**Background**

Road riders with two chainrings need a front derailleur that moves the running chain between the rings while they pedal. We supply bicycle makers and repair shops. Their frames carry the usual slotted braze-on tab at the seat tube. We have presses, machining, moulding and assembly in house. Suppliers cover casting, forging, sintering, cold heading, springs, laser cutting, heat treatment, plating, anodising and catalogue parts.

**Goals**

- Move the front of the cage at least 9 mm sideways.
- Run every gear without chain rub: 11-speed chain 5.5 mm wide, large ring 46 to 55 teeth, up to 16 teeth between rings, chainline 43.5 to 45 mm.
- Push the chain outward with 60 N. Push it back off the large ring with at least 35 N, and rest at the inner position with at least 25 N.
- Let each end position be adjusted by at least 2 mm.
- Let a mechanic set height and angle by eye, with the cage over the large ring and no cable fitted.
- Weigh no more than 90 g.
- Cost no more than EUR 9 to make.

**Constraints**

- 60,000 a year.
- Frame tab: 2 to 3 mm thick, with a concave mating face of 8 mm radius. It takes an M5 bolt, tightened to 5 to 7 N m with a 4 mm key. The bolt's axis lies 24.5 mm from the frame's centre plane, beside a seat tube of up to 34.9 mm.
- An optional chain catcher fastens at the mounting bolt with an M3 screw.
- The cable is 1.1 to 1.2 mm thick and pulls from below. The shifter takes in at most 12 mm, and the derailleur's own return force may ask at most 60 N of it.
- A rider can pull 300 N against the outer end position. Nothing may yield.
- The crank passes close outside the rear of the cage, so no fastener may stand proud there.
- Rain, grit, road salt and washing, with no regular lubrication.

# The design

**What the chain and the rider do to it**

Three loads matter. The cage pushes the chain out with 60 N. It pushes it back by spring alone, as a cable cannot push. The hard case is a rider pulling 300 N against the outer stop, because that force runs through every pivot.

**Carrying the cage on two links**

Two links of equal length keep the cage upright as it swings. They hang 22.3 mm from pin to pin and swing 28° from upright, so the cage moves 22.3 × sin 28° = 10.5 mm. Links of 16 mm would save some metal. For the 9 mm of the brief, though, they swing 34° and lift the cage 2.8 mm, where 22.3 mm links swing 24° and lift it 1.9 mm. Height over the teeth matters more, so the longer links stay.

**Turning the nose outward**

When the chain changes ring, its front end moves out and its rear end stays on the sprocket. With parallel bores in the links, the tail would travel the full 10.5 mm toward the crank. I skew each link's lower bore by 7° to its upper one. The cage then turns by tan 7° × sin 28°, or 3.3°. Its tail, 85 mm behind the pivot, moves 4.9 mm less, and its nose moves more than 12 mm.

The skew makes the cage slide 1.4 mm along its outer pin. The outer link's lower eye therefore has 3.6 mm of end room between its ears. The inner link locates the cage, with 0.22 mm of end play in all.

**Cable arm and spring**

The cable bends over a finger on the outer link, about 22 mm from that link's upper pin. This nearly equals the link length, so 10.7 mm of cable gives the full stroke.

A torsion spring round the inner cage pin works between inner link and cage. Its flat-sided wire is 1.6 mm wide and 1.8 mm deep, in six coils. With I = 0.724 mm⁴ and about 189 mm of active wire, the rate is 206,000 × 0.724 / 189 = 789 N mm per radian, or about 13.8 N mm per degree. Fitted with 50° of wind-up, it gives 690 N mm at the inner stop and 1,080 N mm at 28°. The cable feels 31 to 51 N, and the cage returns with 31 to 55 N.

**Two stops on one rocker**

Two M4 screws in the body meet crowns on the inner link's rear eye. The crowns stay under the screws' flat tips, so each screw's lever changes little with the setting. One turn of the low screw, 5 mm from the pivot, moves the cage 3.1 mm. One turn of the high screw, at 7.6 mm, moves it 1.8 mm.

At 300 N of cable the high screw carries (300 × 21 − 1,080) / 7.6, or about 690 N. With the stop set in to 17° the lever is 6.7 mm, and I allow 950 N. This is why the links are 7075-T6 and the high crown has a 10 mm radius.

**A cage of three materials**

The inner plate rubs the chain and carries all four pivot ears. It is C45 steel, 1.2 mm thick, hardened after forming and nickel plated.

The outer plate only guides the chain and returns it, with up to 55 N. In the same steel it would weigh 9.4 g per 1,000 mm². In 2 mm 6061 it weighs 5.4 g and is about 1.6 times as stiff in bending (70 × 2³ against 206 × 1.2³). Aluminium wins on mass. It is bent in the soft T4 temper and then aged to T6.

The tail is glass-filled nylon moulded round a tongue of the steel plate. It closes the cage at the rear, far enough down to leave room for the chain on a ring 16 teeth smaller.

The gap is 12.0 mm at the nose, 13.1 mm in the middle and 14.6 mm at the rear. Rivets and the tail screw sit flush.

**Pivots that run dry**

Eight identical flanged polymer bushes, bought in, run on 3.95 mm stainless pins. Aluminium turning on a dry pin in grit would wear, and one stock bush everywhere serves the cost aim. Nothing is sealed, so water drains through.

**Holding on to the tab**

The body has the convex 8 mm face, and a saddle washer takes the tab's round back. On a 3 mm tab the M5 bolt engages about 7.5 mm of thread. At 7 N m it pulls about 7 / (0.2 × 0.005) = 7,000 N, or 59 MPa of shear on a 5 mm cylinder of that length. The bolt is tapped M3 for the catcher, through its head and into the shank. That leaves π/4 × (5² − 3²) = 12.6 mm² of shank, at about 560 MPa before the twist of tightening. The body's inboard cheek stands 6.5 mm from the bolt axis, which leaves 24.5 − 17.45 − 6.5 = 0.55 mm to the largest seat tube. The saddle washer reaches 8.5 mm, so it clears that tube only if its rim lies about 7 mm or more ahead of the tube's centre.

For fitting, a polypropylene block slides along the inner body pin and props the outer link at 19°, with the cage 7.3 mm out. A notch in the nose and a step on the tail are sighted along the large ring. A line coined in the inner plate is set on its tooth tips.

**Processes that suit 60,000 a year**

A bar block for the body would be about 31 × 29 × 33 mm and weigh 80 g, most of it chips. The cost aim decides for forging. Body and links are forged with 3 to 4° of draft, and the faces that fit are milled. The inner link's two bores lie in its parting plane.

Both cage plates come from progressive dies. The inner plate's pivot holes are sized in line after hardening. Pins, rivets and screws are cold headed. The tail, spring sleeves, thread locks and block are moulded.

**Putting it together**

1. Mould the tail onto the inner plate, rivet on the outer plate and drive the tail screw.
2. Press the bushes into the links and the body.
3. Pin the inner link, with the set-up block, to the body. Pin the outer link and rivet its pin.
4. Hold the spring and its sleeves on a slave pin. Offer up the cage, which winds the spring, push in both cage pins and rivet them.
5. Fit the limit screws, cable clamp and mounting bolt. Test stroke and return.

**Check against the brief**

- Sideways travel: met, 10.5 mm at the inner cage pin and more toward the nose.
- Chain rub: to be tested. I estimate 0.3 mm at the tightest, with the 43.5 mm chainline. A tab more than 0.3 mm further out than 24.5 mm would rub there, so the buyer must still say how closely frames hold that size.
- Outward push of 60 N: met. Chain and spring together need about 110 N of cable.
- Return push: to be tested. It is 43 N before friction with the outer stop as far in as 17°, so friction and the spring's tolerance may take 8 N.
- Force at rest: to be tested. It is 28 N before friction with the low screw backed out to −4°, which leaves little over 25 N. If either push falls short, the spring needs more wind-up, which adds to the force at the cable.
- Adjustment: met, 4.5 mm or more inward on each screw.
- Setting by eye: means provided, to be tested on frames.
- Mass: missed, at 107 g. The steel inner plate and forged links are the price of the 300 N case. Before release, 17 g must come off the body, the links and the cage together, and the stresses at 300 N must be worked out again for the lighter parts. The model doesn't have this change yet: it still shows the body, links and cage at their heavier weight.
- Cost: not costed, so the EUR 9 stays open until every piece is priced. Forgings, die-cut plates, headed pins and the single stock bush serve it.
- Tab and catcher: met. Bolt: not shown at 7 N m. Its strength class must be set and the hollow shank worked out with the twist.
- Seat tube: not shown. The body clears it by 0.55 mm, but the saddle washer must be made narrower unless the buyer confirms that the tab lies far enough forward.
- Cable: travel met with the stops at 0 and 28°, 10.7 mm. Force to be tested, as 51 N before friction leaves 9 N for it. With the low screw backed out to −4° the full swing would take a little over 12 mm, so the outer stop must then be set further in. The groove under the clamp washer is 0.4 mm deep, so it pinches either thickness.
- 300 N overload: to be tested. I estimate a local 1,100 MPa at the root of the inner plate's neck, where yield is about 1,250 MPa. The high crown is also close to denting.
- Flush outside: met.
- Weather and dry running: to be tested, together with the spring's life at about 1,340 MPa nominal bending stress.

design.py (build123d, millimetres) builds the pieces and their assembly, and ends with product, the parts list, where each made piece names the folder of its shop programs. Its other words: bodies: what moves as one, the first standing still; joins: how the copies of a body hold; joints: a tree, each at 0 in the pose drawn; after: joints that move first; holds_by: the pair that keeps a setting, or hand, or load; stops: copies that meet at the end of a range; loops: pins that close a linkage; springs: their two ends; order: each copy with the way it comes from, and how far; show: about six seconds of the product at work; stands: false if it is held, hung or bolted down; mounted: what a wall, door or bench holds; comes_out: pulls right out; part_of: the larger machine; yearly: how many are made in a year; spec: the ratings, loads, sizes and flows of such a product; turn: leaves its place by turning. Part 1 of 2:

FILE: design.py
"""Braze-on front derailleur with a yawing cage, at its low stop. x: rearward, y: away from the frame, z: up the seat tube."""
from math import cos, radians, tan

from build123d import *


# Linkage
HEIGHT = 70.3  # inner body pin above the tail's tip
SPAN_Y, SPAN_Z = 17.5, 22.5  # from the inner to the outer pins
LINK_X, LINK, SKEW = 7, 22.3, 7  # middle of the links' lower bores, their drop, and the skew that yaws the cage
SWING, GUIDE_SWING, FLOAT = 28, 28.3, 1.4  # between the stops as set: degrees of the outer and inner link, and the cage's slide along its outer pin
BORE, PIN, PIN_HEAD, PIN_HEAD_H = 4, 3.95, 5.6, 1
BAND, BAND_L = 4.08, 3  # knurled band under the head of a body pin
FORK_PIN, FORK_SPOT, FORK_SET = (-2, 18.8), 6, 5  # ends of the pin in the fork, spot face for its head, its sunk rivet head
BUSH_D, BUSH_GRIP, BUSH_L, FLANGE_D, FLANGE, END_PLAY = 5.5, 0.06, 4, 9.5, 0.75, 0.06  # stock flanged bush for an H7 seat
THRUST = FLANGE + END_PLAY
DRAFT, STOCK, EDGE = 3, 1, 0.8  # of the forgings

# Body: sizes from the inner body pin. Outlines are corners (x, z) or (x, z, radius).
MOUNT_R, MOUNT_X, MOUNT_Y, MOUNT_Z = 8, -16.5, 0, 11.5  # braze-on standard: convex R8 face with an M5 thread
MOUNT_TAP, MOUNT_DRILL, FRAME_TAB = 11, 13, 3  # depths of that thread, and the thickness of the frame's tab
BODY_HALF, CHEEK, BODY_REAR, BODY_TOP = 6, 6.5, 14, 17.5  # the cheek clears a 34.9 mm seat tube
REAR_ROUND, TROUGH = 1.5, [(-3.7, BODY_TOP), (2.4, 16, 3.5), (4.9, BODY_TOP)]  # rear edge; (y, z): room for the low screw's head
WINDOW, ROOF, SLOT_W = (-9.5, 10.5), (5.5, 8.5), 6  # the two slots for the inner link's eyes
LUG_FRONT, LUG_R, DECK_FRONT = 2, 5, -2  # lug for the outer link, and the flat round the limit screws
LUG_NEAR, LUG_FOOT, LUG_ROOT, LUG_SLOPE, BLIND = SPAN_Y - LUG_R, 10.8, 3.5, 32, -13.5  # its neck, and the end of the inner pin's bore
BODY_FRONT = [(-18.5, 25, 1.5), (-18.5, -0.8, 1.5), (-8.5, -5.6, 1.5), (-8.5, 4.6, 1.5), (-6, 4.6, 3), (4, ROOF[1])]
BODY_BACK = [(9.7, ROOF[1], 1.5), (9.7, -5.2, 1.2), (15.2, -5.2, 1.2), (15.2, BODY_TOP, 1.2), (-5, BODY_TOP, 6)]
CHEEK_TIP, FACET = (11.2, ROOF[1]), [(-7, -CHEEK, 18), (3.5, -CHEEK, 8.5), (11, -BODY_HALF, 8.5)]  # where the raised cheek runs out
LUG_FORGED = [(0, 8), (11.8, 8.7, 3), (23.5, 17.5, 6), (23.5, 28.5, 5), (0, 29.8)]  # (y, z)

# M4 limit screws, low and high: the lean, the lever about the inner body pin and the tip's height
LIMIT_X, LIMIT_LEAN, LIMIT_ACROSS, LIMIT_TIP = 8.2, (14, 0), (-5, 7.6), (5.8, 6)
LIMIT_D, LIMIT_PITCH, LIMIT_L, LIMIT_HEAD, LIMIT_HEAD_H, LIMIT_KEY, LIMIT_SOCKET, LIMIT_SLOT = 4, 0.7, 14, 6.6, 3.2, 2.5, 2.2, 0.9
PELLET_D, PELLET_FLOOR, PELLET_AT = 2, 0.4, 8.5  # nylon thread lock

# Inner link: sizes from the inner body pin
EYE_R, EYE_W, EYE_REACH, SPRING_GAP, WEB_FOOT = 4.7, 4, 5, 18.4, 7.2
LEG_IN, LEG_OUT, WEB_IN, WEB_OUT = 2.5, 4, 1, 3.7  # depths each side of the pins
FRONT_LEG = [(-8.65, -2), (-8.65, -6, 8), (-6.6, -19, 8), (-6.2, -21.5), (-2.5, -21.5), (-2.9, -18.5, 8), (-4.75, -6, 8), (-4.75, -2)]
REAR_LEG = [(5.75, -2), (5.75, -8.4, 1.5), (15.3, -14, 1), (15.95, -19), (19.35, -18.6), (18.4, -10.8, 4), (9.65, -6, 2), (9.65, -2)]
WEB = [(-5.5, -11.3), (-4.5, -17.3), (17, -14.7), (7.5, -8.2), (1.5, -11, 5)]
NOTCH = [(-9, 5.6), (-4.7, 5.6), (-4.7, 15), (-9, 15)]  # for the spring's leg, from the middle of the lower bore
ROCKER_FORGED = [(-EYE_R, 0), (1.5, -4.4), (10.8, -2.2, 1), (10.8, 2.2, 1), (0, 8), (-EYE_R, 7.7, 0.5)]  # (y, z): the rear eye
CROWNS, VALLEY_R = ((3.5, -14, 42), (10, -17, 12)), 2.3  # its low and high stop: radius and slopes of the flanks

# Outer link: sizes from the outer body pin
ARM_Y, ARM_Z, ARM_SEAT, SEAT_R = -15, 5, 28.8, 6  # cable bolt
GROOVE_R, GROOVE_DEEP, GROOVE_OFF, GROOVE_LEAN = 0.75, 0.4, 3.7, 27  # pinches a 1.1 or 1.2 mm shift cable
FORK_FLOOR, FORK_CORNER = 6.7, 2
# its forging: sizes from the middle of the lower bore, x along it
LOWER_EYE, FORK_R, FORK_H, FORK_DRAFT, BOSS_R, BOSS_END, ARM_ROUND = (-6.5, 6), 6.6, 23.8, 4, 5.3, 26, 5  # radii at the rear end
FORK_BACK = [(LOWER_EYE[1], -30), (LOWER_EYE[1], 6.2, 4), (12, 12.5, 15), (15.8, 20.5, 8), (15.8, 60)]
ARM_FRONT, ARM_SWEEP, ARM_RAKE, BOSS_BACK, BOSS_SWEEP = 7.5, 24, 17, (16, ARM_Y + 7.2), 81  # the arm's front face, and the rise to its boss
FORK_EDGE = 0.5  # the dies part on the rear edges, so these are bevelled and not round
FINGER, FINGER_R, FINGER_L = (ARM_Y - 5, 22), 2.2, 4.6  # guides the cable

# Cage: sizes from the middle of the inner cage pin, x along it
STEEL, ALLOY, FOLD_R = 1.2, 2, 1.8  # inner and outer plate, and the radius inside the steel's folds; other bends have one thickness
FOLD_OUT = FOLD_R + STEEL
PLATE_Y, RIM_Y, BULGE = 6.3, 4.3, 0.9  # frame side of the inner plate, edge of its rim, depth of its chain pad
OUTER_Y = (19.5, 21.5, 23)  # chain side of the outer plate at nose, middle and rear: clears a 5.5 mm chain in crossed gears
EAR_R, EAR_X, TOP_EARS, BRIDGE_Z = 4.5, 14.8, (-7.7, 12.3), 12.5  # outer faces of the ears, underside of the bridge
EAR_HOLES, EAR_PLAY = (3.1, 4), 0.05  # front and rear ear, and the end play a side that the pin's shoulder sets
EAR_ROOT, EAR_END, BRIDGE_END = 11.5, OUTER_Y[1] - 0.3, OUTER_Y[1] - ALLOY - 0.2  # edges of the upper ears and of the bridge
NECK, NECK_Z, NECK_R = (TOP_EARS[0] + FOLD_OUT + 0.1, TOP_EARS[1] - FOLD_OUT - 0.1), BRIDGE_Z - FOLD_R, 2.2  # it flares into the upper ears
RIM = [(-41, 18), (-32.9, -19.2, 12), (11, -22.9, 115), (59, -60), (66, -49), (EAR_X, -13.4, 12), (EAR_X, 18)]
INNER_TOP = [(30, 7.4), (NECK[1], 7.4, 3), (NECK[1], NECK_Z), (NECK[0], NECK_Z), (NECK[0], 10, 0.6), (-15, 10.4, 10), (-27, 6.7, 20), (-35, 2.4, 2), (-50, 2.4)]
LANCE = [(-17.6, EAR_R, 0.6), (-17.6, 6, 0.9), (1.5, 6, 6), (1.5, -7.2, 6), (-17.6, -7.2, 0.7), (-17.6, -EAR_R, 0.7)]  # window of the front ear
EAR_RISE = [(RIM_Y, -11, 4), (2, -EAR_R, 2), (0, -EAR_R), (0, EAR_R), (2.5, EAR_R, 3), (4.8, 10.5)]  # (y, z): the rim rises into the rear ear and runs on to the neck
PAD_X, PAD_Z = (-10, 10), (-10, -13.2)  # the ramps to the chain pad
HEIGHT_LINE, LINE_Z, LINE_DEEP = (-29, -20), -11, 0.15  # coined; set on the large ring's tooth tips, it lets the outer plate pass 1 to 2 mm over them
RING_Y, SIGHT_W, SIGHT_L, SIGHT_Z = 15, 1.6, 2, -51.3  # a notch in the nose and a step on the tail are sighted along the large ring
JOINT, JOINT_LEAN, JOGGLE = (46.2, -42.3), -49, 2.2  # where the tail begins
TONGUE_Y, TRIMMED = (RIM_Y + PLATE_Y + BULGE) / 2, 0.1  # the tongue lies midway in the tail; a trimmed edge stands so far proud
TONGUE_EDGE, KEY_AT, KEY_D = [(0, -3.2, 0.6), (8.5, 0.5, 2), (8.5, 6.9, 2), (0, 3.2, 0.6)], (4.3, 1.9), 2.2  # inside the tail
NOSE, NOSE_LEAN, HOOK_H, HOOK_R, HOOK_FRONT, LIP_REAR, LIP_Y = (-30.2, 1.5), 20, 8.2, 4.3, -6.5, 16, 14  # the outer plate's nose bridge
STEPS_X = ((-13.5, -7), (20.3, 25))  # the steps of the outer plate
BEVEL_AT, BEVEL_LEAN, BEVEL_SLOPE, BEVEL_L, BEVEL_W = (12.9, -10.8), 23, 12, 15, 10  # lead-in on its lower edge; milled and not coined
BEVEL_RISE = 1.3  # it runs out toward the nose, so the chain meets no step
TAB_X, TAB_END, TAB_TOP = (-4.9, 9.5), 9, BRIDGE_Z + STEEL + ALLOY  # the outer plate's tab on the bridge
CHIN = (-2.8, 4)  # height and radius of the corner under the nose bridge
OUTER_EDGE = [(19.2, -10.2, 150), (76, -57.4, 10), (90, -59.8, 2.2), (81, -51.6, 10), (41.8, -18.5, 200), (20.3, 4.6, 40),
              (13.2, 15.4, 0.8), (11.6, 10.7, 0.8), (TAB_X[1], 10.7, 0.8)]
RIVET_D, RIVET_HOLE, RIVET_HEAD, RIVET_SET = 3, 3.1, 4.5, 5.1  # the tail is spun flush into the alloy
BRIDGE_RIVETS = [(-0.8, 14.5), (5.4, 14.5)]  # (x, y)
SCREW_AT, SCREW_D, SCREW_L, SCREW_HEAD, SCREW_HOLE, PILOT_D, PILOT_L = (78.7, -54.2), 2.2, 8, 3.8, 2.6, 1.8, 6.5  # tail screw, flush to clear the crank
TAIL_EDGE = [(41.6, -46.2), (48, -50.6, 18), (70.5, -53.7, 20), (78, -57.4, 10), (87.8, -59.1, 2), (80.8, -51.5, 6), (59, -42.8, 60), (50.7, -38.3)]
TAIL_FACE = [(30, RIM_Y), (61, RIM_Y, 40), (77, 11.5, 5), (85.5, OUTER_Y[2] - 1), (110, OUTER_Y[2] - 1)]  # (x, y)
TAIL_BACK = [(110, OUTER_Y[2]), (75, OUTER_Y[2]), (74.3, 14.4, 3), (60, PLATE_Y + STEEL + BULGE, 36), (20, PLATE_Y + STEEL + BULGE)]

# Torsion spring of flat-sided wire, on two sleeves
WIRE_W, WIRE, WIRE_EDGE, COIL_R, COIL_PITCH, COILS = 1.6, 1.8, 0.3, 4.7, 2.05, 6
LEG_ANGLE, LEG_L, PRELOAD = (35, 3.6), (11, 16), 50  # leg on the link, leg on the cage; degrees of wind-up at the low stop
SLEEVE_D, SLEEVE_BORE, SLEEVE_L, SLEEVE_RIM, SLEEVE_RIM_T = 7.1, 4.2, 9, 11, 2

# M5 bolts and their washers
BOLT_D, BOLT_PITCH, BOLT_KEY, BOLT_SOCKET, WASHER_BORE = 5, 0.8, 4, 2.5, 5.3
MOUNT_BOLT, CABLE_BOLT = (16, 9, 7, 4.6), (10, 9.6, 6.4, 3.7)  # length; head at its foot, at its top, and its height
CATCHER_D, CATCHER_CORE, CATCHER_TAP, CATCHER_DRILL = 3, 2.5, 7, 8.5  # thread for a chain catcher
FLAT_D, FLAT_T, SADDLE_D, SADDLE_T, SADDLE_H = 12, 1.2, 17, 3.8, 6.4
CLAMP_D, CLAMP_T = 11, 1.5
CLAMP_TAB, CLAMP_TAB_W, CLAMP_TAB_L, CLAMP_BEND = 6.6, 4, 3, 0.8  # hooks behind the cable boss against turning

# Set-up block: outlines (y, z) from the inner body pin, x from the front face of its clip
PROP_ANGLE, PROP_LEAN, PROP_L, PROP_T, BLOCK_SLIDE = 19, 27, 19.5, 3.4, 4  # the shift that it holds, and the strut that holds it
CLIP_BORE, CLIP = 3.9, [(-1.8, 3.2, 0.4), (-2.1, 2.4, 0.3), (-0.6, 1.6), (-0.6, -1.6), (-2.4, -2.6, 0.4), (-1.8, -4.5, 0.7), (0, -3.3, 1), (2.6, -3, 2.5)]
BLOCK_Y = BODY_HALF + 0.2  # it lies along the body's outer side
GRIP_L, GRIP = 7, [(BLOCK_Y, 3.2), (8.6, 3.2), (8.6, 12.6, 1), (11.6, 12.6, 0.6), (11.6, 15, 0.6), (BLOCK_Y, 15, 1)]
WING_L, WING = 6.2, [(BLOCK_Y, 2.2, 0.5), (8.2, 2.8, 0.5), (8.2, 8, 0.5), (BLOCK_Y, 8)]
BLOCK_DENT = [(1.8, 7, 0.3), (3.8, 4, 0.8), (8, 3.4), (8, 7.3)]  # (x, z)

LOWER = Pos(LINK_X, 0, -LINK) * Rot(0, -SKEW, 0)  # a link's lower bore, from its upper one
HOOK = Pos(NOSE[0], 0, NOSE[1]) * Rot(0, -NOSE_LEAN, 0)
TONGUE = Pos(JOINT[0], 0, JOINT[1]) * Rot(0, -JOINT_LEAN, 0)
SEAT = Pos(ARM_SEAT, ARM_Y, ARM_Z)
GROOVE = SEAT * Rot(GROOVE_LEAN, 0, 0)
BEVEL = Pos(BEVEL_AT[0], OUTER_Y[1], BEVEL_AT[1]) * Rot(0, BEVEL_LEAN, 0) * Rot(90 + BEVEL_SLOPE, 0, 0) * Pos(0, 1 - BEVEL_W / 2)
LIMIT_AXES = [Rot(-lean, 0, 0) * Pos(LIMIT_X, across) for lean, across in zip(LIMIT_LEAN, LIMIT_ACROSS)]
REARWARD, FORWARD, INWARD, OUTWARD = Rot(0, 90, 0), Rot(0, -90, 0), Rot(90, 0, 0), Rot(-90, 0, 0)
RIVETS = [HOOK * Pos(0, PLATE_Y + STEEL) * OUTWARD, *[Pos(x, y, BRIDGE_Z) * Rot(180, 0, 0) for x, y in BRIDGE_RIVETS]]  # their heads
TAIL_SCREW = Pos(SCREW_AT[0], OUTER_Y[2] + ALLOY, SCREW_AT[1]) * OUTWARD
TOP_PIN_Z = SPAN_Z * cos(radians(SKEW))
EARS = [((-EAR_X, EAR_X), 0, 0), (TOP_EARS, SPAN_Y, TOP_PIN_Z)]
FORK = (LUG_FRONT - THRUST, BODY_REAR + THRUST)
UPPER_FACES, LOWER_FACE = (WINDOW[0] + THRUST, WINDOW[1] - THRUST), EAR_X - STEEL - FLANGE - EAR_PLAY
FAR = 120


def profile(plane, corners):
    """A flat outline through corners (u, v) or (u, v, radius)."""
    with BuildSketch(plane) as sketch:
        with BuildLine(mode=Mode.PRIVATE) as line:
            FilletPolyline([c[:2] for c in corners], radius=[sum(c[2:]) for c in corners], close=True)
        add(Face(line.wire()))
    return sketch.sketch.face()


def room(x=(-FAR, FAR), y=(-FAR, FAR), z=(-FAR, FAR)):
    """The box between these limits."""
    return Solid.make_box(x[1] - x[0], y[1] - y[0], z[1] - z[0], Plane((x[0], y[0], z[0])))


def on(place, corners):
    """Corners (x, z) of a leaning feature, as corners of its piece."""
    points = [(place * Pos(c[0], 0, c[1])).position for c in corners]
    return [(p.X, p.Z, *c[2:]) for p, c in zip(points, corners)]


def bent(corner, du, dv, t, r):
    """Section of a bent strip: its outer corner, the legs' signed lengths, thickness and inside radius."""
    (u, v), tu, tv = corner, t * du / abs(du), t * dv / abs(dv)
    return [(u + du, v), (u, v, r + t), (u, v + dv), (u + tu, v + dv), (u + tu, v + tv, r), (u + du, v + tv)]


def drafted(face, *depths, edge=0, angle=DRAFT):
    """The face drawn out to each depth with draft, the far edges rounded."""
    halves = []
    for depth in depths:
        base = Plane(face.center(), z_dir=face.normal_at() * depth)
        with BuildPart() as half:
            extrude(face, depth)
            draft(half.faces().sort_by(Axis(base.location))[1:-1], base, angle)
            if edge:
                fillet(half.faces().sort_by(Axis(base.location))[-1].edges(), edge)
        halves.append(half.part)
    return Part() + halves


def forged_boss(section, x0, x1, stock=STOCK):
    """A boss along x, with stock on its ends, which lean in from the parting y = 0."""
    with BuildPart() as boss:
        add(drafted(profile(Plane.XZ, [(x0 - stock, -40), (x1 + stock, -40), (x1 + stock, 40), (x0 - stock, 40)]), 25, -25))
        extrude(section, FAR, both=True, mode=Mode.INTERSECT)
    return boss.part


def turned(corners):
    """A solid of revolution about z through corners (r, z) or (r, z, radius)."""
    with BuildPart() as part:
        revolve(profile(Plane.XZ, corners), Axis.Z)
    return part.part


def drilled(d, depth):
    """A blind hole down from z = 0, with the drill's point."""
    return turned([(0, 1), (0, -depth - 0.3 * d), (d / 2, -depth), (d / 2, 1)])


def body_forging():
    with BuildPart() as cheek:
        add(drafted(profile(Plane.XZ, [*BODY_FRONT, CHEEK_TIP]), CHEEK, edge=EDGE))
        split(bisect_by=Plane(Face(Wire.make_polygon(FACET))), keep=Keep.BOTTOM)
    with BuildPart() as body:
        add(drafted(profile(Plane.XZ, BODY_FRONT + BODY_BACK), BODY_HALF, -BODY_HALF, edge=EDGE))
        with BuildSketch(Plane.YZ):  # round end of the rear lug
            Rectangle(20, 10, align=(Align.CENTER, Align.MAX))
            with Locations((0, 0.6)):
                Circle(BODY_HALF + 0.1, mode=Mode.SUBTRACT)
        extrude(amount=FAR, mode=Mode.SUBTRACT)
        add(cheek)
        add(forged_boss(profile(Plane.YZ, LUG_FORGED), LUG_FRONT, BODY_REAR, stock=1.7))
        fillet([e for e in body.edges(Select.NEW) if e.center().X < LUG_FRONT and e.center().Z > ROOF[1]], 2)
    return body.part


def under_lug(y):
    return SPAN_Z - LUG_R / cos(radians(LUG_SLOPE)) + (y - SPAN_Y) * tan(radians(LUG_SLOPE))


LUG_FAR, LUG_TOP = SPAN_Y + LUG_R, SPAN_Z + LUG_R
LUG = [(-8, BODY_TOP), *TROUGH, (LUG_NEAR, BODY_TOP, LUG_ROOT), (LUG_NEAR, LUG_TOP, LUG_R - 0.5), (LUG_FAR, LUG_TOP, LUG_R),
       (LUG_FAR, under_lug(LUG_FAR), LUG_R), (LUG_FOOT, under_lug(LUG_FOOT), LUG_ROOT), (LUG_FOOT, 2)]  # (y, z): screw deck and lug


def make_body():
    with BuildPart() as body:
        add(body_forging())
        add(room(x=(BODY_REAR, FAR)), mode=Mode.SUBTRACT)
        extrude(profile(Plane.YZ.offset(DECK_FRONT), [*LUG, (40, 2), (40, 40), (-8, 40)]), FAR, mode=Mode.SUBTRACT)
        add(room(x=(LUG_FRONT - SLOT_W, LUG_FRONT), y=(BODY_HALF, FAR)), mode=Mode.SUBTRACT)
        add(room(x=(WINDOW[0], WINDOW[0] + SLOT_W), z=(-FAR, ROOF[0])), mode=Mode.SUBTRACT)
        add(room(x=(WINDOW[1] - SLOT_W, WINDOW[1]), z=(-FAR, ROOF[1])), mode=Mode.SUBTRACT)
        with BuildSketch(Plane((MOUNT_X + MOUNT_R, MOUNT_Y, 0))):  # braze-on face
            Rectangle(20, 20, align=(Align.MAX, Align.CENTER))
            Circle(MOUNT_R, mode=Mode.SUBTRACT)
        extrude(amount=FAR, both=True, mode=Mode.SUBTRACT)
        with BuildSketch(Plane((BODY_REAR - REAR_ROUND, REAR_ROUND - BODY_HALF, 0))):  # round rear edge
            Rectangle(5, 5, align=(Align.MIN, Align.MAX))
            Circle(REAR_ROUND, mode=Mode.SUBTRACT)
        extrude(amount=FAR, both=True, mode=Mode.SUBTRACT)
        with Locations(Pos(MOUNT_X, MOUNT_Y, MOUNT_Z) * FORWARD):
            Hole(BOLT_D / 2, MOUNT_TAP)
            add(drilled(BOLT_D - BOLT_PITCH, MOUNT_DRILL), mode=Mode.SUBTRACT)
        with Locations(Pos(BODY_REAR, 0) * REARWARD):
            add(drilled(BORE, BODY_REAR - BLIND), mode=Mode.SUBTRACT)
        with Locations(Pos(0, SPAN_Y, SPAN_Z) * REARWARD):
            Hole(BUSH_D / 2)
        with Locations(LIMIT_AXES):
            Hole(LIMIT_D / 2)
    return body.part


def spring_notch():
    """The notch in the inner link's web, on whose floor the spring's leg lies."""
    with BuildPart() as notch:
        add(drafted(profile(Plane.XZ.offset(LEG_IN), NOTCH), -8))
        add(Rot(LEG_ANGLE[0], 0, 0) * room(y=(COIL_R + WIRE / 2, FAR)), mode=Mode.SUBTRACT)
    return LOWER * notch.part


def inner_link_forging():
    with BuildSketch(Plane.YZ) as eye:
        Circle(EYE_R)
    with BuildSketch(Plane.YZ) as rocker:
        Circle(EYE_R)
        add(profile(Plane.XY, ROCKER_FORGED))
    with BuildPart() as link:
        add(drafted(profile(Plane.XZ, WEB), WEB_IN, -WEB_OUT, edge=EDGE))
        add(spring_notch(), mode=Mode.SUBTRACT)
        for leg in (FRONT_LEG, REAR_LEG):
            add(drafted(profile(Plane.XZ, leg), LEG_IN, -LEG_OUT, edge=0.5))
        add(forged_boss(eye.sketch, UPPER_FACES[0], UPPER_FACES[0] + EYE_W))
        add(forged_boss(rocker.sketch, UPPER_FACES[1] - EYE_W, UPPER_FACES[1]))
        add(LOWER * forged_boss(eye.sketch, -LOWER_FACE, -SPRING_GAP / 2))
        add(LOWER * forged_boss(eye.sketch, SPRING_GAP / 2, LOWER_FACE))
    return link.part


# Each crown stays under its screw's flat tip, so the lever holds over the whole range of the setting
FLANKS = [(Rot(0, 0, -lean - swing) * Pos(across, top - r) * Rot(0, 0, -slope) * Pos(0, r)).x_axis
          for swing, lean, across, top, (r, *slopes) in zip((0, GUIDE_SWING), LIMIT_LEAN, LIMIT_ACROSS, LIMIT_TIP, CROWNS) for slope in slopes]
CORNERS = [FLANKS[0].position - FLANKS[0].direction * 5, *map(Axis.intersect, FLANKS, FLANKS[1:]), FLANKS[3].position + FLANKS[3].direction * 5]
ROCKER = [(p.X, p.Y, *r) for p, r in zip(CORNERS, ((), CROWNS[0][:1], (VALLEY_R,), CROWNS[1][:1], ()))]  # (y, z)

def make_inner_link():
    front, rear = UPPER_FACES
    with BuildPart() as link:
        add(inner_link_forging())
        for x in ((-FAR, front), (front + EYE_W, rear - EYE_W), (rear, FAR)):
            add(room(x=x, z=(-EYE_REACH, FAR)), mode=Mode.SUBTRACT)
        extrude(profile(Plane.YZ, [*ROCKER, (20, 0), (20, 20), (-20, 20)]), FAR, mode=Mode.SUBTRACT)
        for x, top in (((-FAR, -LOWER_FACE), EYE_REACH), ((-SPRING_GAP / 2, SPRING_GAP / 2), WEB_FOOT), ((LOWER_FACE, FAR), EYE_REACH)):
            add(LOWER * room(x=x, z=(-FAR, top)), mode=Mode.SUBTRACT)
        with Locations(REARWARD, LOWER * REARWARD):
            Hole(BUSH_D / 2)
    return link.part


def behind_outer_link():
    """What lies behind the outer link's flowing rear face."""
    with BuildPart() as back:
        extrude(profile(Plane.XZ, [*FORK_BACK, (60, 60), (60, -30)]), 60, both=True)
        split(bisect_by=Plane(Pos(BOSS_BACK) * Rot(0, 0, BOSS_SWEEP) * REARWARD))
        fillet(back.faces().sort_by(Axis.Y)[0].edges().sort_by(Axis.X)[0], 2)
    return back.part


def outer_link_forging():
    rear, length = Plane.YZ.offset(BOSS_END), LOWER_EYE[0] - BOSS_END
    top, end = FORK_H + FORK_R - 0.3, ARM_Y - BOSS_R
    arm = [(0, top), (end, top, ARM_ROUND), (end, top - 2 * BOSS_R, ARM_ROUND), (-FORK_R, top - 2 * BOSS_R, ARM_ROUND), (-FORK_R, 2), (0, 2)]
    with BuildSketch(rear) as fork:
        SlotCenterPoint((0, FORK_H / 2), (0, FORK_H), 2 * FORK_R)
    with BuildPart() as link:
        add(drafted(profile(rear, arm), length, angle=FORK_DRAFT))
        split(bisect_by=Plane(Pos(ARM_FRONT, 0, FORK_H) * Rot(0, ARM_RAKE, ARM_SWEEP) * REARWARD))
        fillet(link.faces().sort_by(lambda f: f.normal_at().X)[0].edges().sort_by(Axis.Y)[0], 1.2)
        add(drafted(fork.sketch.face(), length, edge=1.2, angle=FORK_DRAFT))
        add(behind_outer_link(), mode=Mode.SUBTRACT)
        chamfer(link.edges(Select.NEW).sort_by(Axis.X)[:-1], FORK_EDGE)
        add(Pos(BOSS_END, *FINGER) * FORWARD * drafted(Face(Wire.make_circle(FINGER_R)), FINGER_L, edge=1.2, angle=FORK_DRAFT))
    return link.part


def make_outer_link():
    with BuildPart() as link:
        add(LOWER * outer_link_forging())
        slot = [(FORK[0], 30), (FORK[0], -FORK_FLOOR, FORK_CORNER), (FORK[1], -FORK_FLOOR, FORK_CORNER), (FORK[1], 30)]
        extrude(Rot(LUG_SLOPE, 0, 0) * profile(Plane.XZ, slot), FAR, both=True, mode=Mode.SUBTRACT)
        add(GROOVE * room(x=(0, FAR), y=(-SEAT_R, FAR)), mode=Mode.SUBTRACT)  # seat of the cable washer
        with Locations(GROOVE * Pos(GROOVE_R - GROOVE_DEEP, 0, GROOVE_OFF) * INWARD):
            Hole(GROOVE_R)
        for place, d in ((Pos(), BORE), (LOWER, BUSH_D), (SEAT, BOLT_D)):
            with Locations(place * REARWARD):
                Hole(d / 2)
        add(Pos(FORK_PIN[1], 0) * REARWARD * Solid.make_cylinder(FORK_SPOT / 2, 5), mode=Mode.SUBTRACT)
        with Locations(Pos(FORK_PIN[0] - 1, 0) * FORWARD):
            CounterSinkHole(BORE / 2, FORK_SET / 2 + 1, 2, 90)
    return link.part


def tray(skin):
    """The solid within the inner plate's chain side (skin 0) or within its frame side (skin STEEL), before trimming."""
    flat, pad, tongue = PLATE_Y + STEEL - skin, PLATE_Y + STEEL + BULGE - skin, TONGUE_Y + STEEL - skin
    with BuildPart() as form:
        with BuildSketch(Plane.XZ.offset(2 * EAR_R)):
            add(profile(Plane.XY, RIM))
            if skin:
                offset(amount=-skin)
        extrude(amount=-pad - 2 * EAR_R)
        extrude(profile(Plane.XY, [(-FAR, flat), (PAD_X[0], flat), (PAD_X[1], pad), (-FAR, 20)]), FAR, both=True, mode=Mode.SUBTRACT)
        ramp = [(flat, FAR), (flat, PAD_Z[0], 4), (pad, PAD_Z[1], 4), (pad, -FAR), (20, -FAR), (20, FAR)]
        extrude(profile(Plane.YZ, ramp), FAR, both=True, mode=Mode.SUBTRACT)
        walls = form.faces().filter_by(lambda f: abs(f.normal_at().Y) < 0.01).sort_by(Axis.Z)[1:-1]
        fillet([e for e in walls.edges() if e.bounding_box().min.Y > 0], 2 * STEEL - skin)
        joggle = [(-JOGGLE, pad), (0, tongue), (40, tongue), (40, pad + 1)]
        extrude(TONGUE * Pos(-skin / 3, 0) * profile(Plane.XY, joggle), 20, both=True, mode=Mode.SUBTRACT)
        if not skin:
            line = [(flat, LINE_Z - 2 * LINE_DEEP), (flat - LINE_DEEP, LINE_Z), (flat, LINE_Z + 2 * LINE_DEEP)]
            extrude(profile(Plane.YZ.offset(HEIGHT_LINE[0]), line), HEIGHT_LINE[1] - HEIGHT_LINE[0], mode=Mode.SUBTRACT)
    return form.part


INNER_EDGE = [*INNER_TOP, (-50, -55), *on(TONGUE, [(0, -12), *TONGUE_EDGE, (0, 12)])]
LANCED = [*LANCE, (STEEL - EAR_X, -EAR_R), (STEEL - EAR_X, EAR_R)]
EAR_FOOT, EAR_TOP = BRIDGE_Z + FOLD_OUT, TOP_PIN_Z + EAR_R
UPPER_EAR = [(EAR_ROOT - 0.5, EAR_FOOT), (SPAN_Y - EAR_R + 0.7, EAR_TOP, EAR_R), (EAR_END, EAR_TOP, EAR_END - SPAN_Y)]  # (y, z)
BRIDGE = [corner for x, tab, way in zip(NECK, TAB_X, (-1, 1)) for corner in [  # (x, y): neck, roots of the upper ears, and room for the tab's bend
    (x, 0), (x, EAR_ROOT, NECK_R), (x + way * 20, EAR_ROOT), (x + way * 20, EAR_END), *[(tab + way * 0.3, y, 0.8) for y in (EAR_END, BRIDGE_END)]][::-way]]


def make_inner_plate():
    with BuildPart() as front_ear:  # for the inner link
        extrude(profile(Plane.XY, bent((STEEL - EAR_X, PLATE_Y + STEEL), -FOLD_OUT - 0.2, -15, STEEL, FOLD_R)), EAR_R, both=True)
        with BuildSketch(Plane.YZ):
            SlotCenterPoint((10, 0), (0, 0), 2 * EAR_R)
        extrude(amount=-FAR, mode=Mode.INTERSECT)
    with BuildPart() as bridge:  # with the ears for the outer link, whose eye floats between them as the cage yaws
        for x, du in zip(TOP_EARS, (12, -12)):
            extrude(profile(Plane.XZ.offset(-PLATE_Y - FOLD_OUT), bent((x, BRIDGE_Z), du, 16, STEEL, FOLD_R)), -FAR)
        extrude(profile(Plane.YZ, [(0, 0), (0, EAR_FOOT), *UPPER_EAR, (EAR_END, 0)]), FAR, both=True, mode=Mode.INTERSECT)
        extrude(profile(Plane.YZ, bent((PLATE_Y, BRIDGE_Z + STEEL), FOLD_OUT + 0.1, -FOLD_OUT - 1, STEEL, FOLD_R)), FAR, both=True)
        extrude(profile(Plane.XY, BRIDGE), FAR, mode=Mode.INTERSECT)
    with BuildPart() as plate:
        add(tray(0))
        add(tray(STEEL), mode=Mode.SUBTRACT)
        extrude(profile(Plane.XZ, INNER_EDGE), FAR, both=True, mode=Mode.INTERSECT)
        extrude(profile(Plane.XZ, LANCED), -FAR, mode=Mode.SUBTRACT)
        add(room(x=(-EAR_X - FOLD_R, -10), z=(-EAR_R, EAR_R)), mode=Mode.SUBTRACT)
        add(room(x=(-FAR, 0), y=(-FAR, RIM_Y)), mode=Mode.SUBTRACT)
        with BuildSketch(Plane.YZ):  # rear ear
            add(profile(Plane.XY, [(-20, -FAR), (RIM_Y, -FAR), *EAR_RISE, (-20, 20)]))
            Circle(EAR_R, mode=Mode.SUBTRACT)
        extrude(amount=FAR, mode=Mode.SUBTRACT)
        add([front_ear.part, bridge.part])
        for faces, y, z in EARS:
            for x, d in zip(faces, EAR_HOLES):
                with Locations(Pos(x, y, z) * REARWARD):
                    Hole(d / 2, 2)
        with Locations(RIVETS):
            CounterSinkHole(RIVET_HOLE / 2, RIVET_HEAD / 2, 2, 90)
        with Locations(TONGUE * INWARD * Pos(KEY_AT)):
            Hole(KEY_D / 2)
    return plate.part


HOOK_BEND, TAB_BEND = HOOK_H - 2 * ALLOY, TAB_TOP - 2 * ALLOY  # where the bends begin
HOOK_TAB = [(HOOK_FRONT, HOOK_BEND - 0.1), (-HOOK_R, HOOK_BEND - 0.1, 1), (-HOOK_R, -HOOK_R, HOOK_R), (HOOK_R, -HOOK_R, HOOK_R)]
LIP = [(LIP_REAR, 30), (LIP_REAR, LIP_Y, 1), (HOOK_R, LIP_Y, 1), (HOOK_R, 0)]
OUTER_SIDE = [*OUTER_EDGE, (TAB_X[1], TAB_BEND), (TAB_X[0], TAB_BEND), (TAB_X[0], 10.7, 0.8),
              *on(HOOK, [(LIP_REAR, HOOK_BEND - 1.5, 0.8), (LIP_REAR, HOOK_BEND), (HOOK_FRONT, HOOK_BEND), (HOOK_FRONT, *CHIN)])]


def make_outer_plate():
    steps = [(x, OUTER_Y[k + i]) for k, step in enumerate(STEPS_X) for i, x in enumerate(step)]
    with BuildPart() as hook:  # the nose bridge, folded down over the inner plate
        for y, du, dv in ((OUTER_Y[0] + ALLOY, -10, -4.5), (PLATE_Y - ALLOY, 10, -15)):
            extrude(profile(Plane.YZ, bent((y, HOOK_H), du, dv, ALLOY, ALLOY)), FAR, both=True)
        extrude(profile(Plane.XZ, [*HOOK_TAB, (HOOK_R, HOOK_BEND), (FAR, HOOK_BEND), (FAR, 20), (HOOK_FRONT, 20)]), -FAR, mode=Mode.INTERSECT)
        extrude(profile(Plane.XY, [*LIP, (FAR, 0), (FAR, 30)]), FAR, mode=Mode.SUBTRACT)
        with BuildSketch(Plane((HOOK_FRONT, RING_Y, 0))):
            SlotOverall(2 * SIGHT_L, SIGHT_W)
        extrude(amount=FAR, mode=Mode.SUBTRACT)
        with Locations(Pos(0, PLATE_Y - ALLOY) * INWARD):
            CounterSinkHole(RIVET_HOLE / 2, RIVET_SET / 2, ALLOY, 90)
    with BuildPart() as plate:
        with BuildSketch(Plane((0, ALLOY / 2, 0))):
            with BuildLine():
                FilletPolyline((-FAR, OUTER_Y[0]), *steps, (FAR, OUTER_Y[2]), radius=1.5 * ALLOY)
                offset(amount=ALLOY / 2)
            make_face()
        extrude(amount=FAR, both=True)
        extrude(profile(Plane.XZ, OUTER_SIDE), -FAR, mode=Mode.INTERSECT)
        lead_in = [(-BEVEL_L, BEVEL_RISE), (0, 0), (BEVEL_L, 0), (BEVEL_L, BEVEL_RISE)]
        extrude(BEVEL * profile(Plane.XZ, lead_in), BEVEL_W / 2, both=True, mode=Mode.SUBTRACT)
        add(HOOK * hook.part)
        tab = bent((OUTER_Y[1] + ALLOY, TAB_TOP), TAB_END - OUTER_Y[1] - ALLOY, -4.5, ALLOY, ALLOY)
        extrude(profile(Plane.YZ.offset(TAB_X[0]), tab), TAB_X[1] - TAB_X[0])
        fillet(plate.edges(Select.LAST).filter_by(Axis.Z).group_by(Axis.Y)[0], ALLOY)
        with Locations([(x, y, TAB_TOP) for x, y in BRIDGE_RIVETS]):
            CounterSinkHole(RIVET_HOLE / 2, RIVET_SET / 2, ALLOY, 90)
        with Locations(TAIL_SCREW):
            CounterSinkHole(SCREW_HOLE / 2, SCREW_HEAD / 2, ALLOY, 90)
    return plate.part


def sight_step():
    """The room over the tail's bridge, outboard of the large ring's plane."""
    return drafted(profile(Plane.XZ.offset(-OUTER_Y[2]), [(70, SIGHT_Z), (82, SIGHT_Z), (82, -46), (70, -46)]), OUTER_Y[2] - RING_Y)


def tail_blade():
    with BuildPart() as blade:
        add(drafted(profile(Plane.XZ.offset(-OUTER_Y[2]), TAIL_EDGE), 20, angle=1))
        extrude(profile(Plane.XY, [*TAIL_FACE, (110, 0), (30, 0)]), -FAR, mode=Mode.SUBTRACT)
        fillet(blade.edges(Select.NEW).sort_by(Axis.X)[-1], EDGE)
        add(sight_step(), mode=Mode.SUBTRACT)
        extrude(profile(Plane.XY, [*TAIL_BACK, (20, 30), (110, 30)]), -FAR, mode=Mode.SUBTRACT)
        with Locations(Pos(SCREW_AT[0], OUTER_Y[2], SCREW_AT[1]) * OUTWARD):
            Hole(PILOT_D / 2, PILOT_L)
    return TONGUE.inverse() * blade.part


def make_tail():
    with BuildPart() as tail:
        add(tail_blade())
        with BuildSketch(Plane.XZ.offset(-TONGUE_Y)):  # room of the inner plate's tongue
            add(profile(Plane.XY, [(-1, -5), (0, -5), *TONGUE_EDGE, (0, 5), (-1, 5)]))
            offset(amount=TRIMMED)
            with Locations(KEY_AT):
                Circle(KEY_D / 2, mode=Mode.SUBTRACT)
        extrude(amount=-STEEL, mode=Mode.SUBTRACT)
    return tail.part


COIL_TURNS = COILS + (LEG_ANGLE[0] - LEG_ANGLE[1]) / 360
COIL_L = COIL_TURNS * COIL_PITCH
LEGS = [Rot(a, 0, 0) * Pos(side * COIL_L / 2, COIL_R) for a, side in zip(LEG_ANGLE, (-1, 1))]  # where they leave the coil, z along them
LEG_TIPS = (LEGS[0] * Pos(0, 0, LEG_L[0]), LEGS[1] * Pos(0, 0, -LEG_L[1]))


def make_spring():
    coil = Rot(LEG_ANGLE[0], 0, 0) * (Plane.YZ.offset(-COIL_L / 2) * Helix(COIL_PITCH, COIL_L, COIL_R, lefthand=True))
    with BuildPart() as spring:
        with BuildSketch(LEGS[0]):
            RectangleRounded(WIRE_W, WIRE, WIRE_EDGE)
        sweep(path=coil, is_frenet=True)
        for end, length in zip(spring.faces().filter_by(GeomType.PLANE).sort_by(Axis.X), LEG_L):
            extrude(end, length)
    return spring.part


def make_spring_sleeve():
    return turned([(SLEEVE_BORE / 2 + 0.1, 0), (SLEEVE_RIM / 2, 0), (SLEEVE_RIM / 2 - 0.05, SLEEVE_RIM_T, 0.3), (SLEEVE_D / 2, SLEEVE_RIM_T, 0.3),
                   (SLEEVE_D / 2 - 0.1, SLEEVE_L, 0.3), (SLEEVE_BORE / 2, SLEEVE_L)])


def make_bush():
    r, end = (BUSH_D + BUSH_GRIP) / 2, FLANGE - BUSH_L
    return turned([(BORE / 2, FLANGE, 0.3), (FLANGE_D / 2, FLANGE), (FLANGE_D / 2, 0), (r, 0), (r, end, 0.3), (BORE / 2, end)])


def pin_head(z=0, way=1):
    """Corners of a pin's dimpled head that stands on z, from the axis outward."""
    top = z + way * PIN_HEAD_H
    return [(0, top - way * 0.3), (1.3, top), (PIN_HEAD / 2, top, 0.6), (PIN_HEAD / 2, z)]


def tip(d, length, chamfer=0.4):
    """Corners of a shank's chamfered end."""
    return [(d / 2, chamfer - length), (d / 2 - chamfer, -length), (0, -length)]


def sunk_end(d, head, length):
    """Corners of a shank's end that is spun flush into a countersink."""
    return [(d / 2, (head - d) / 2 - length), (head / 2, -length), (0.6, -length), (0, 0.25 - length)]


def cage_pin(faces):
    """Corners of a cage pin down to the shoulder that the front ear is riveted against."""
    shoulder = faces[0] - faces[1] + STEEL
    return [*pin_head(), (PIN / 2, 0), (PIN / 2, shoulder), (RIVET_D / 2, shoulder)]


def riveted_pin(faces):
    span = faces[1] - faces[0]
    return turned([*cage_pin(faces), (RIVET_D / 2, -span), *pin_head(-span, -1)[::-1]])


BANDED = [*pin_head(), (BAND / 2, 0), (BAND / 2, -BAND_L), (PIN / 2, -BAND_L - 0.3)]
INNER_BODY_PIN = [*BANDED, *tip(PIN, BODY_REAR - BLIND - 1)]
RIVET_TOP = [(0, 0), (RIVET_HEAD / 2, 0), (RIVET_D / 2, (RIVET_D - RIVET_HEAD) / 2)]
LIMIT_TOP = [(0, LIMIT_HEAD_H), (LIMIT_HEAD / 2, LIMIT_HEAD_H, 0.7), (LIMIT_HEAD / 2, 0, 0.3)]


def make_inner_body_pin():
    return turned(INNER_BODY_PIN)


def make_outer_body_pin():  # knurled into the cheek that carries the cable arm; riveting swells it tight in the other
    cheek = FORK[0] - FORK_PIN[1]
    return turned([*BANDED, (PIN / 2, cheek), (BORE / 2, cheek - 0.3), *sunk_end(BORE, FORK_SET, FORK_PIN[1] - FORK_PIN[0])])


def make_inner_cage_pin():
    return riveted_pin((-EAR_X, EAR_X))


def make_outer_cage_pin():
    return riveted_pin(TOP_EARS)


def make_rivet():
    return turned([*RIVET_TOP, *sunk_end(RIVET_D, RIVET_SET, STEEL + ALLOY)])


def bolt_head(foot, top, high):
    return [(0, high), (top / 2, high, 0.4), (foot / 2, 1.2), (foot / 2, 0, 0.2)]


def socket_screw(head, d, length, key, deep):
    with BuildPart() as screw:
        add(turned([*head, (d / 2, 0), *tip(d, length, 0.5)]))
        with BuildSketch(Plane.XY.offset(head[0][1])):
            RegularPolygon(key / 2, 6, major_radius=False)
        extrude(amount=-deep, mode=Mode.SUBTRACT)
    return screw.part


def make_cable_bolt():
    return socket_screw(bolt_head(*CABLE_BOLT[1:]), BOLT_D, CABLE_BOLT[0], BOLT_KEY, BOLT_SOCKET)

def make_mounting_bolt():
    with BuildPart() as bolt:
        add(socket_screw(bolt_head(*MOUNT_BOLT[1:]), BOLT_D, MOUNT_BOLT[0], BOLT_KEY, BOLT_SOCKET))
        with Locations((0, 0, MOUNT_BOLT[3])):
            Hole(CATCHER_D / 2, CATCHER_TAP)
            add(drilled(CATCHER_CORE, CATCHER_DRILL), mode=Mode.SUBTRACT)
    return bolt.part


PELLET = Pos(0, LIMIT_D / 2, -PELLET_AT) * OUTWARD  # in its screw
PELLET_L = LIMIT_D / 2 - PELLET_FLOOR


def make_limit_screw():
    with BuildPart() as screw:
        add(socket_screw(LIMIT_TOP, LIMIT_D, LIMIT_L, LIMIT_KEY, LIMIT_SOCKET))
        with Locations((0, 0, LIMIT_HEAD_H)):
            Box(2 * LIMIT_HEAD, LIMIT_SLOT, 2 * LIMIT_SLOT, mode=Mode.SUBTRACT)
        add(PELLET * drilled(PELLET_D, PELLET_L), mode=Mode.SUBTRACT)
    return screw.part


def make_lock_pellet():  # tight in the screw, and proud of its thread
    r = PELLET_D / 2 + 0.04
    return turned([(0, 0.04), (r, 0.04 - r / 3, 0.3), (r, -PELLET_L), (0, -PELLET_L)])


def saddle_hollow():
    """The round back of the frame's braze-on tab."""
    r = MOUNT_R + FRAME_TAB
    return Solid.make_cylinder(r, 2 * FAR, Plane((-FAR, 0, -SADDLE_T - r), z_dir=(1, 0, 0)))


def saddle_forging():
    with BuildPart() as saddle:
        add(turned([(0, 0), (FLAT_D / 2, 0, 2), (SADDLE_D / 2 - 0.35, -1, 1.2), (SADDLE_D / 2, -SADDLE_H), (0, -SADDLE_H)]))
        add(saddle_hollow(), mode=Mode.SUBTRACT)
    return saddle.part


def make_saddle_washer():
    with BuildPart() as washer:
        add(saddle_forging())
        Hole(WASHER_BORE / 2)
    return washer.part


def make_flat_washer():
    with BuildPart() as washer:
        Cylinder(FLAT_D / 2, FLAT_T, align=(Align.CENTER, Align.CENTER, Align.MIN))
        Hole(WASHER_BORE / 2)
    return washer.part


def make_cable_washer():
    with BuildPart() as washer:
        Cylinder(CLAMP_D / 2, CLAMP_T, align=(Align.CENTER, Align.CENTER, Align.MIN))
        tab = bent((CLAMP_TAB + CLAMP_T, CLAMP_T), -CLAMP_TAB, -CLAMP_T - CLAMP_TAB_L, CLAMP_T, CLAMP_BEND)
        extrude(profile(Plane.XZ, tab), CLAMP_TAB_W / 2, both=True)
        Hole(WASHER_BORE / 2)
    return washer.part


def make_setup_block():
    """Clips on the inner body pin. Slid rearward behind the swung-out outer link, it props the cage over the large ring; it is pulled off after fitting."""
    prop, half = Rot(PROP_ANGLE, 0, 0), PROP_T / 2
    strut = on(Rot(0, -PROP_LEAN, 0), [(3, -half, 1), (PROP_L + 1, -half), (PROP_L + 1, half), (3.6, half, 3)])
    with BuildPart() as block:
        add(drafted(profile(Plane.YZ, CLIP + strut), PROP_T, angle=1))
        split(bisect_by=Plane(prop * Pos(0, PROP_L) * Rot(0, 0, -FORK_DRAFT) * INWARD))  # its nose lies flat on the link's flank
        add(drafted(profile(Plane.YZ, GRIP), LUG_FRONT - BLOCK_SLIDE - UPPER_FACES[0] - EYE_W, -GRIP_L, angle=1))
        add(drafted(profile(Plane.YZ, WING), WING_L, angle=1))
        add(drafted(profile(Plane.XZ.offset(-BLOCK_Y), BLOCK_DENT), -0.5, angle=20), mode=Mode.SUBTRACT)
        with Locations(REARWARD):
            Hole(CLIP_BORE / 2)
    return block.part


def make_tail_screw():
    with BuildPart() as screw:
        add(turned([(0, 0), (SCREW_HEAD / 2, 0), (SCREW_D / 2, (SCREW_D - SCREW_HEAD) / 2), *tip(SCREW_D, SCREW_L)]))
        with Locations(Pos(), Rot(0, 0, 90)):
            Box(1.9, 0.5, 1.5, mode=Mode.SUBTRACT)
    return screw.part


BODY = Pos(0, 0, HEIGHT)
OUTER = BODY * Pos(0, SPAN_Y, SPAN_Z)
CAGE = BODY * LOWER
SADDLE = BODY * Pos(MOUNT_X - FRAME_TAB - SADDLE_T, MOUNT_Y, MOUNT_Z) * FORWARD
CLAMP = OUTER * SEAT * REARWARD * Rot(0, 0, 90)
LIMITS = [BODY * axis * Pos(0, 0, z + LIMIT_L) * Rot(0, 0, 90) for axis, z in zip(LIMIT_AXES, LIMIT_TIP)]
BUSHED = [(BODY, UPPER_FACES), (CAGE, (-LOWER_FACE, LOWER_FACE)), (OUTER, (LUG_FRONT, BODY_REAR)), (OUTER * LOWER, LOWER_EYE)]
SETUP = BODY * Pos(UPPER_FACES[0] + EYE_W, 0)

if __name__ == "__main__":
    bush, rivet, sleeve, limit_screw, pellet = make_bush(), make_rivet(), make_spring_sleeve(), make_limit_screw(), make_lock_pellet()
    assembly = Compound(children=[
        BODY * make_body(),  # Body-1
        BODY * make_inner_link(),  # Inner link-1
        OUTER * make_outer_link(),  # Outer link-1
        CAGE * make_inner_plate(),  # Inner plate-1
        CAGE * make_outer_plate(),  # Outer plate-1
        CAGE * TONGUE * make_tail(),  # Tail-1
        CAGE * TAIL_SCREW * make_tail_screw(),  # Tail screw-1
        *[CAGE * place * rivet for place in RIVETS],  # Rivet
        *[place * Pos(x, 0) * way * bush for place, faces in BUSHED for x, way in zip(faces, (FORWARD, REARWARD))],  # Bush
        BODY * Pos(BODY_REAR, 0) * REARWARD * make_inner_body_pin(),  # Inner body pin-1
        OUTER * Pos(FORK_PIN[1], 0) * REARWARD * make_outer_body_pin(),  # Outer body pin-1
        CAGE * Pos(EAR_X, 0) * REARWARD * make_inner_cage_pin(),  # Inner cage pin-1
        CAGE * Pos(TOP_EARS[1], SPAN_Y, TOP_PIN_Z) * REARWARD * make_outer_cage_pin(),  # Outer cage pin-1
        CAGE * make_spring(),  # Spring-1
        *[CAGE * way * Pos(0, 0, -SLEEVE_L - END_PLAY) * sleeve for way in (REARWARD, FORWARD)],  # Spring sleeve
        *[place * limit_screw for place in LIMITS],  # Limit screw
        *[place * PELLET * pellet for place in LIMITS],  # Lock pellet
        CLAMP * make_cable_washer(),  # Cable washer-1
        CLAMP * Pos(0, 0, CLAMP_T) * make_cable_bolt(),  # Cable bolt-1
        SADDLE * make_saddle_washer(),  # Saddle washer-1
        SADDLE * make_flat_washer(),  # Flat washer-1
        SADDLE * Pos(0, 0, FLAT_T) * make_mounting_bolt(),  # Mounting bolt-1
        SETUP * make_setup_block(),  # Setup block-1
    ])


def made(name, material, finish, **words):
    return name, {"folder": name.lower().replace(" ", "_"), "material": material, "finish": finish, **words}


def thread(male, d, pitch, place, start, end):
    return {"male": male, "d": d, "pitch": pitch, "from": (place * Pos(0, 0, start)).position, "to": (place * Pos(0, 0, end)).position}


def put(way, travel, *copies):
    return {"put": list(copies), "from": way, "travel": travel}


X, Y, Z = Vector(1, 0, 0), Vector(0, 1, 0), Vector(0, 0, 1)
PINS, UP, SCREWS = CAGE.x_axis.direction, CAGE.z_axis.direction, [axis.z_axis.direction for axis in LIMIT_AXES]
CABLE_N, CHAIN_N, RETURN_N = 300, 60, 55  # cable against the high stop; chain pushed out by the cable, and back by the spring
LIMIT_TURNS, BOLT_TURNS = 18, 11  # until they leave their threads
LIMIT_IN, MOUNT_IN = (3.7, 2.5), 1.25  # turns inward: of the low and the high screw, and of the mounting bolt on a 2 mm tab
FORGED, LINK_ALLOY = "aluminium 6061-T6", "aluminium 7075-T6"  # the temper comes after forging
CAGE_STEEL = "steel C45"  # formed annealed, then hardened through
CAGE_ALLOY = "aluminium 6061-T4"  # as bent; it is then aged to T6 (8 h at 175 C), which has no step of its own
STAINLESS, BOLT_STEEL = "stainless steel 304", "bolt steel 23MnB4"  # the pins' wire is cold-drawn to a yield of 450 MPa
BLACK_ZINC = "blackened steel"  # zinc plate with a black passivation
product = {
    "name": "Bicycle front derailleur, braze-on",
    "yearly": 60000,
    "pieces": dict([
        made("Body", FORGED, "#2b2f35 anodised", threads=[
            thread(False, BOLT_D, BOLT_PITCH, Pos(MOUNT_X, MOUNT_Y, MOUNT_Z) * FORWARD, 0, -MOUNT_TAP),
            *[thread(False, LIMIT_D, LIMIT_PITCH, axis, BODY_TOP, ROOF[1]) for axis in LIMIT_AXES]]),
        made("Inner link", LINK_ALLOY, "#2b2f35 anodised"),
        made("Outer link", LINK_ALLOY, "polished aluminium", threads=[thread(False, BOLT_D, BOLT_PITCH, SEAT * REARWARD, 0, -CABLE_BOLT[0])]),
        made("Inner plate", CAGE_STEEL, "nickel"),
        made("Outer plate", CAGE_ALLOY, "aluminium"),
        made("Tail", "PA6-GF30", "#20262e plastic"),
        made("Rivet", STAINLESS, "stainless steel", set=True),
        made("Inner body pin", STAINLESS, "stainless steel"),
        made("Outer body pin", STAINLESS, "stainless steel", set=True),
        made("Inner cage pin", STAINLESS, "stainless steel", set=True),
        made("Outer cage pin", STAINLESS, "stainless steel", set=True),
        made("Spring", "spring steel", "zinc steel"),
        made("Spring sleeve", "acetal (POM)", "black plastic"),
        made("Limit screw", BOLT_STEEL, BLACK_ZINC, threads=[thread(True, LIMIT_D, LIMIT_PITCH, Pos(), -1, -LIMIT_L)]),
        made("Lock pellet", "PA6", "white plastic"),
        made("Cable washer", "steel DC01", BLACK_ZINC),
        made("Cable bolt", BOLT_STEEL, BLACK_ZINC, threads=[thread(True, BOLT_D, BOLT_PITCH, Pos(), -1, -CABLE_BOLT[0])]),
        made("Saddle washer", FORGED, "aluminium"),
        made("Flat washer", STAINLESS, "stainless steel"),
        made("Mounting bolt", BOLT_STEEL, "zinc steel", threads=[thread(True, BOLT_D, BOLT_PITCH, Pos(), -5, -MOUNT_BOLT[0])]),
        made("Setup block", "PP", "#1f7be0 plastic"),
        ("Tail screw", {"bought": "countersunk screw for plastics 2.2 x 8, cross recess", "material": STAINLESS, "finish": "stainless steel", "grams": 0.25,
                        "threads": [thread(True, SCREW_D, -1, Pos(), -1, -SCREW_L)]}),
        ("Bush", {"bought": "flanged polymer plain bush 4 x 5.5 x 4", "finish": "#b9b6ae plastic", "grams": 0.1,
                  "material": "PA6-GF30"}),  # a bearing polyamide with fibres and solid lubricant
    ]),
    "bodies": {
        "frame": ["Body-1"],
        "outer link": ["Outer link-1", "Outer body pin-1", "Bush-7", "Bush-8", "Cable washer-1"],  # the washer lifts as its bolt is undone
        "inner link": ["Inner link-1", "Bush-1", "Bush-2", "Bush-3", "Bush-4"],
        "cage": ["Inner plate-1", "Outer plate-1", "Tail-1", "Tail screw-1", "Rivet-1", "Rivet-2", "Rivet-3", "Inner cage pin-1", "Outer cage pin-1",
                 "Spring-1", "Spring sleeve-1", "Spring sleeve-2"],  # spring and sleeves ride free on the inner cage pin
        "low screw": ["Limit screw-1", "Lock pellet-1"],
        "high screw": ["Limit screw-2", "Lock pellet-2"],
        "cable bolt": ["Cable bolt-1"],
        "mounting bolt": ["Mounting bolt-1", "Flat washer-1"],  # the washer is free on the shank
        "saddle": ["Saddle washer-1"],
        "block": ["Setup block-1"],
    },
    "joins": [
        *[[f"Bush-{k + 1}", host, "press"] for k, host in enumerate(["Inner link-1"] * 4 + ["Body-1"] * 2 + ["Outer link-1"] * 2)],
        ["Inner body pin-1", "Body-1", "press"], ["Outer body pin-1", "Outer link-1", "press"], ["Outer body pin-1", "Outer link-1", "stake"],
        ["Lock pellet-1", "Limit screw-1", "press"], ["Lock pellet-2", "Limit screw-2", "press"],
        *[[copy, "Inner plate-1", "stake"] for copy in ("Inner cage pin-1", "Outer cage pin-1", "Rivet-1", "Rivet-2", "Rivet-3")],
        ["Tail-1", "Inner plate-1", "overmould"],
    ],
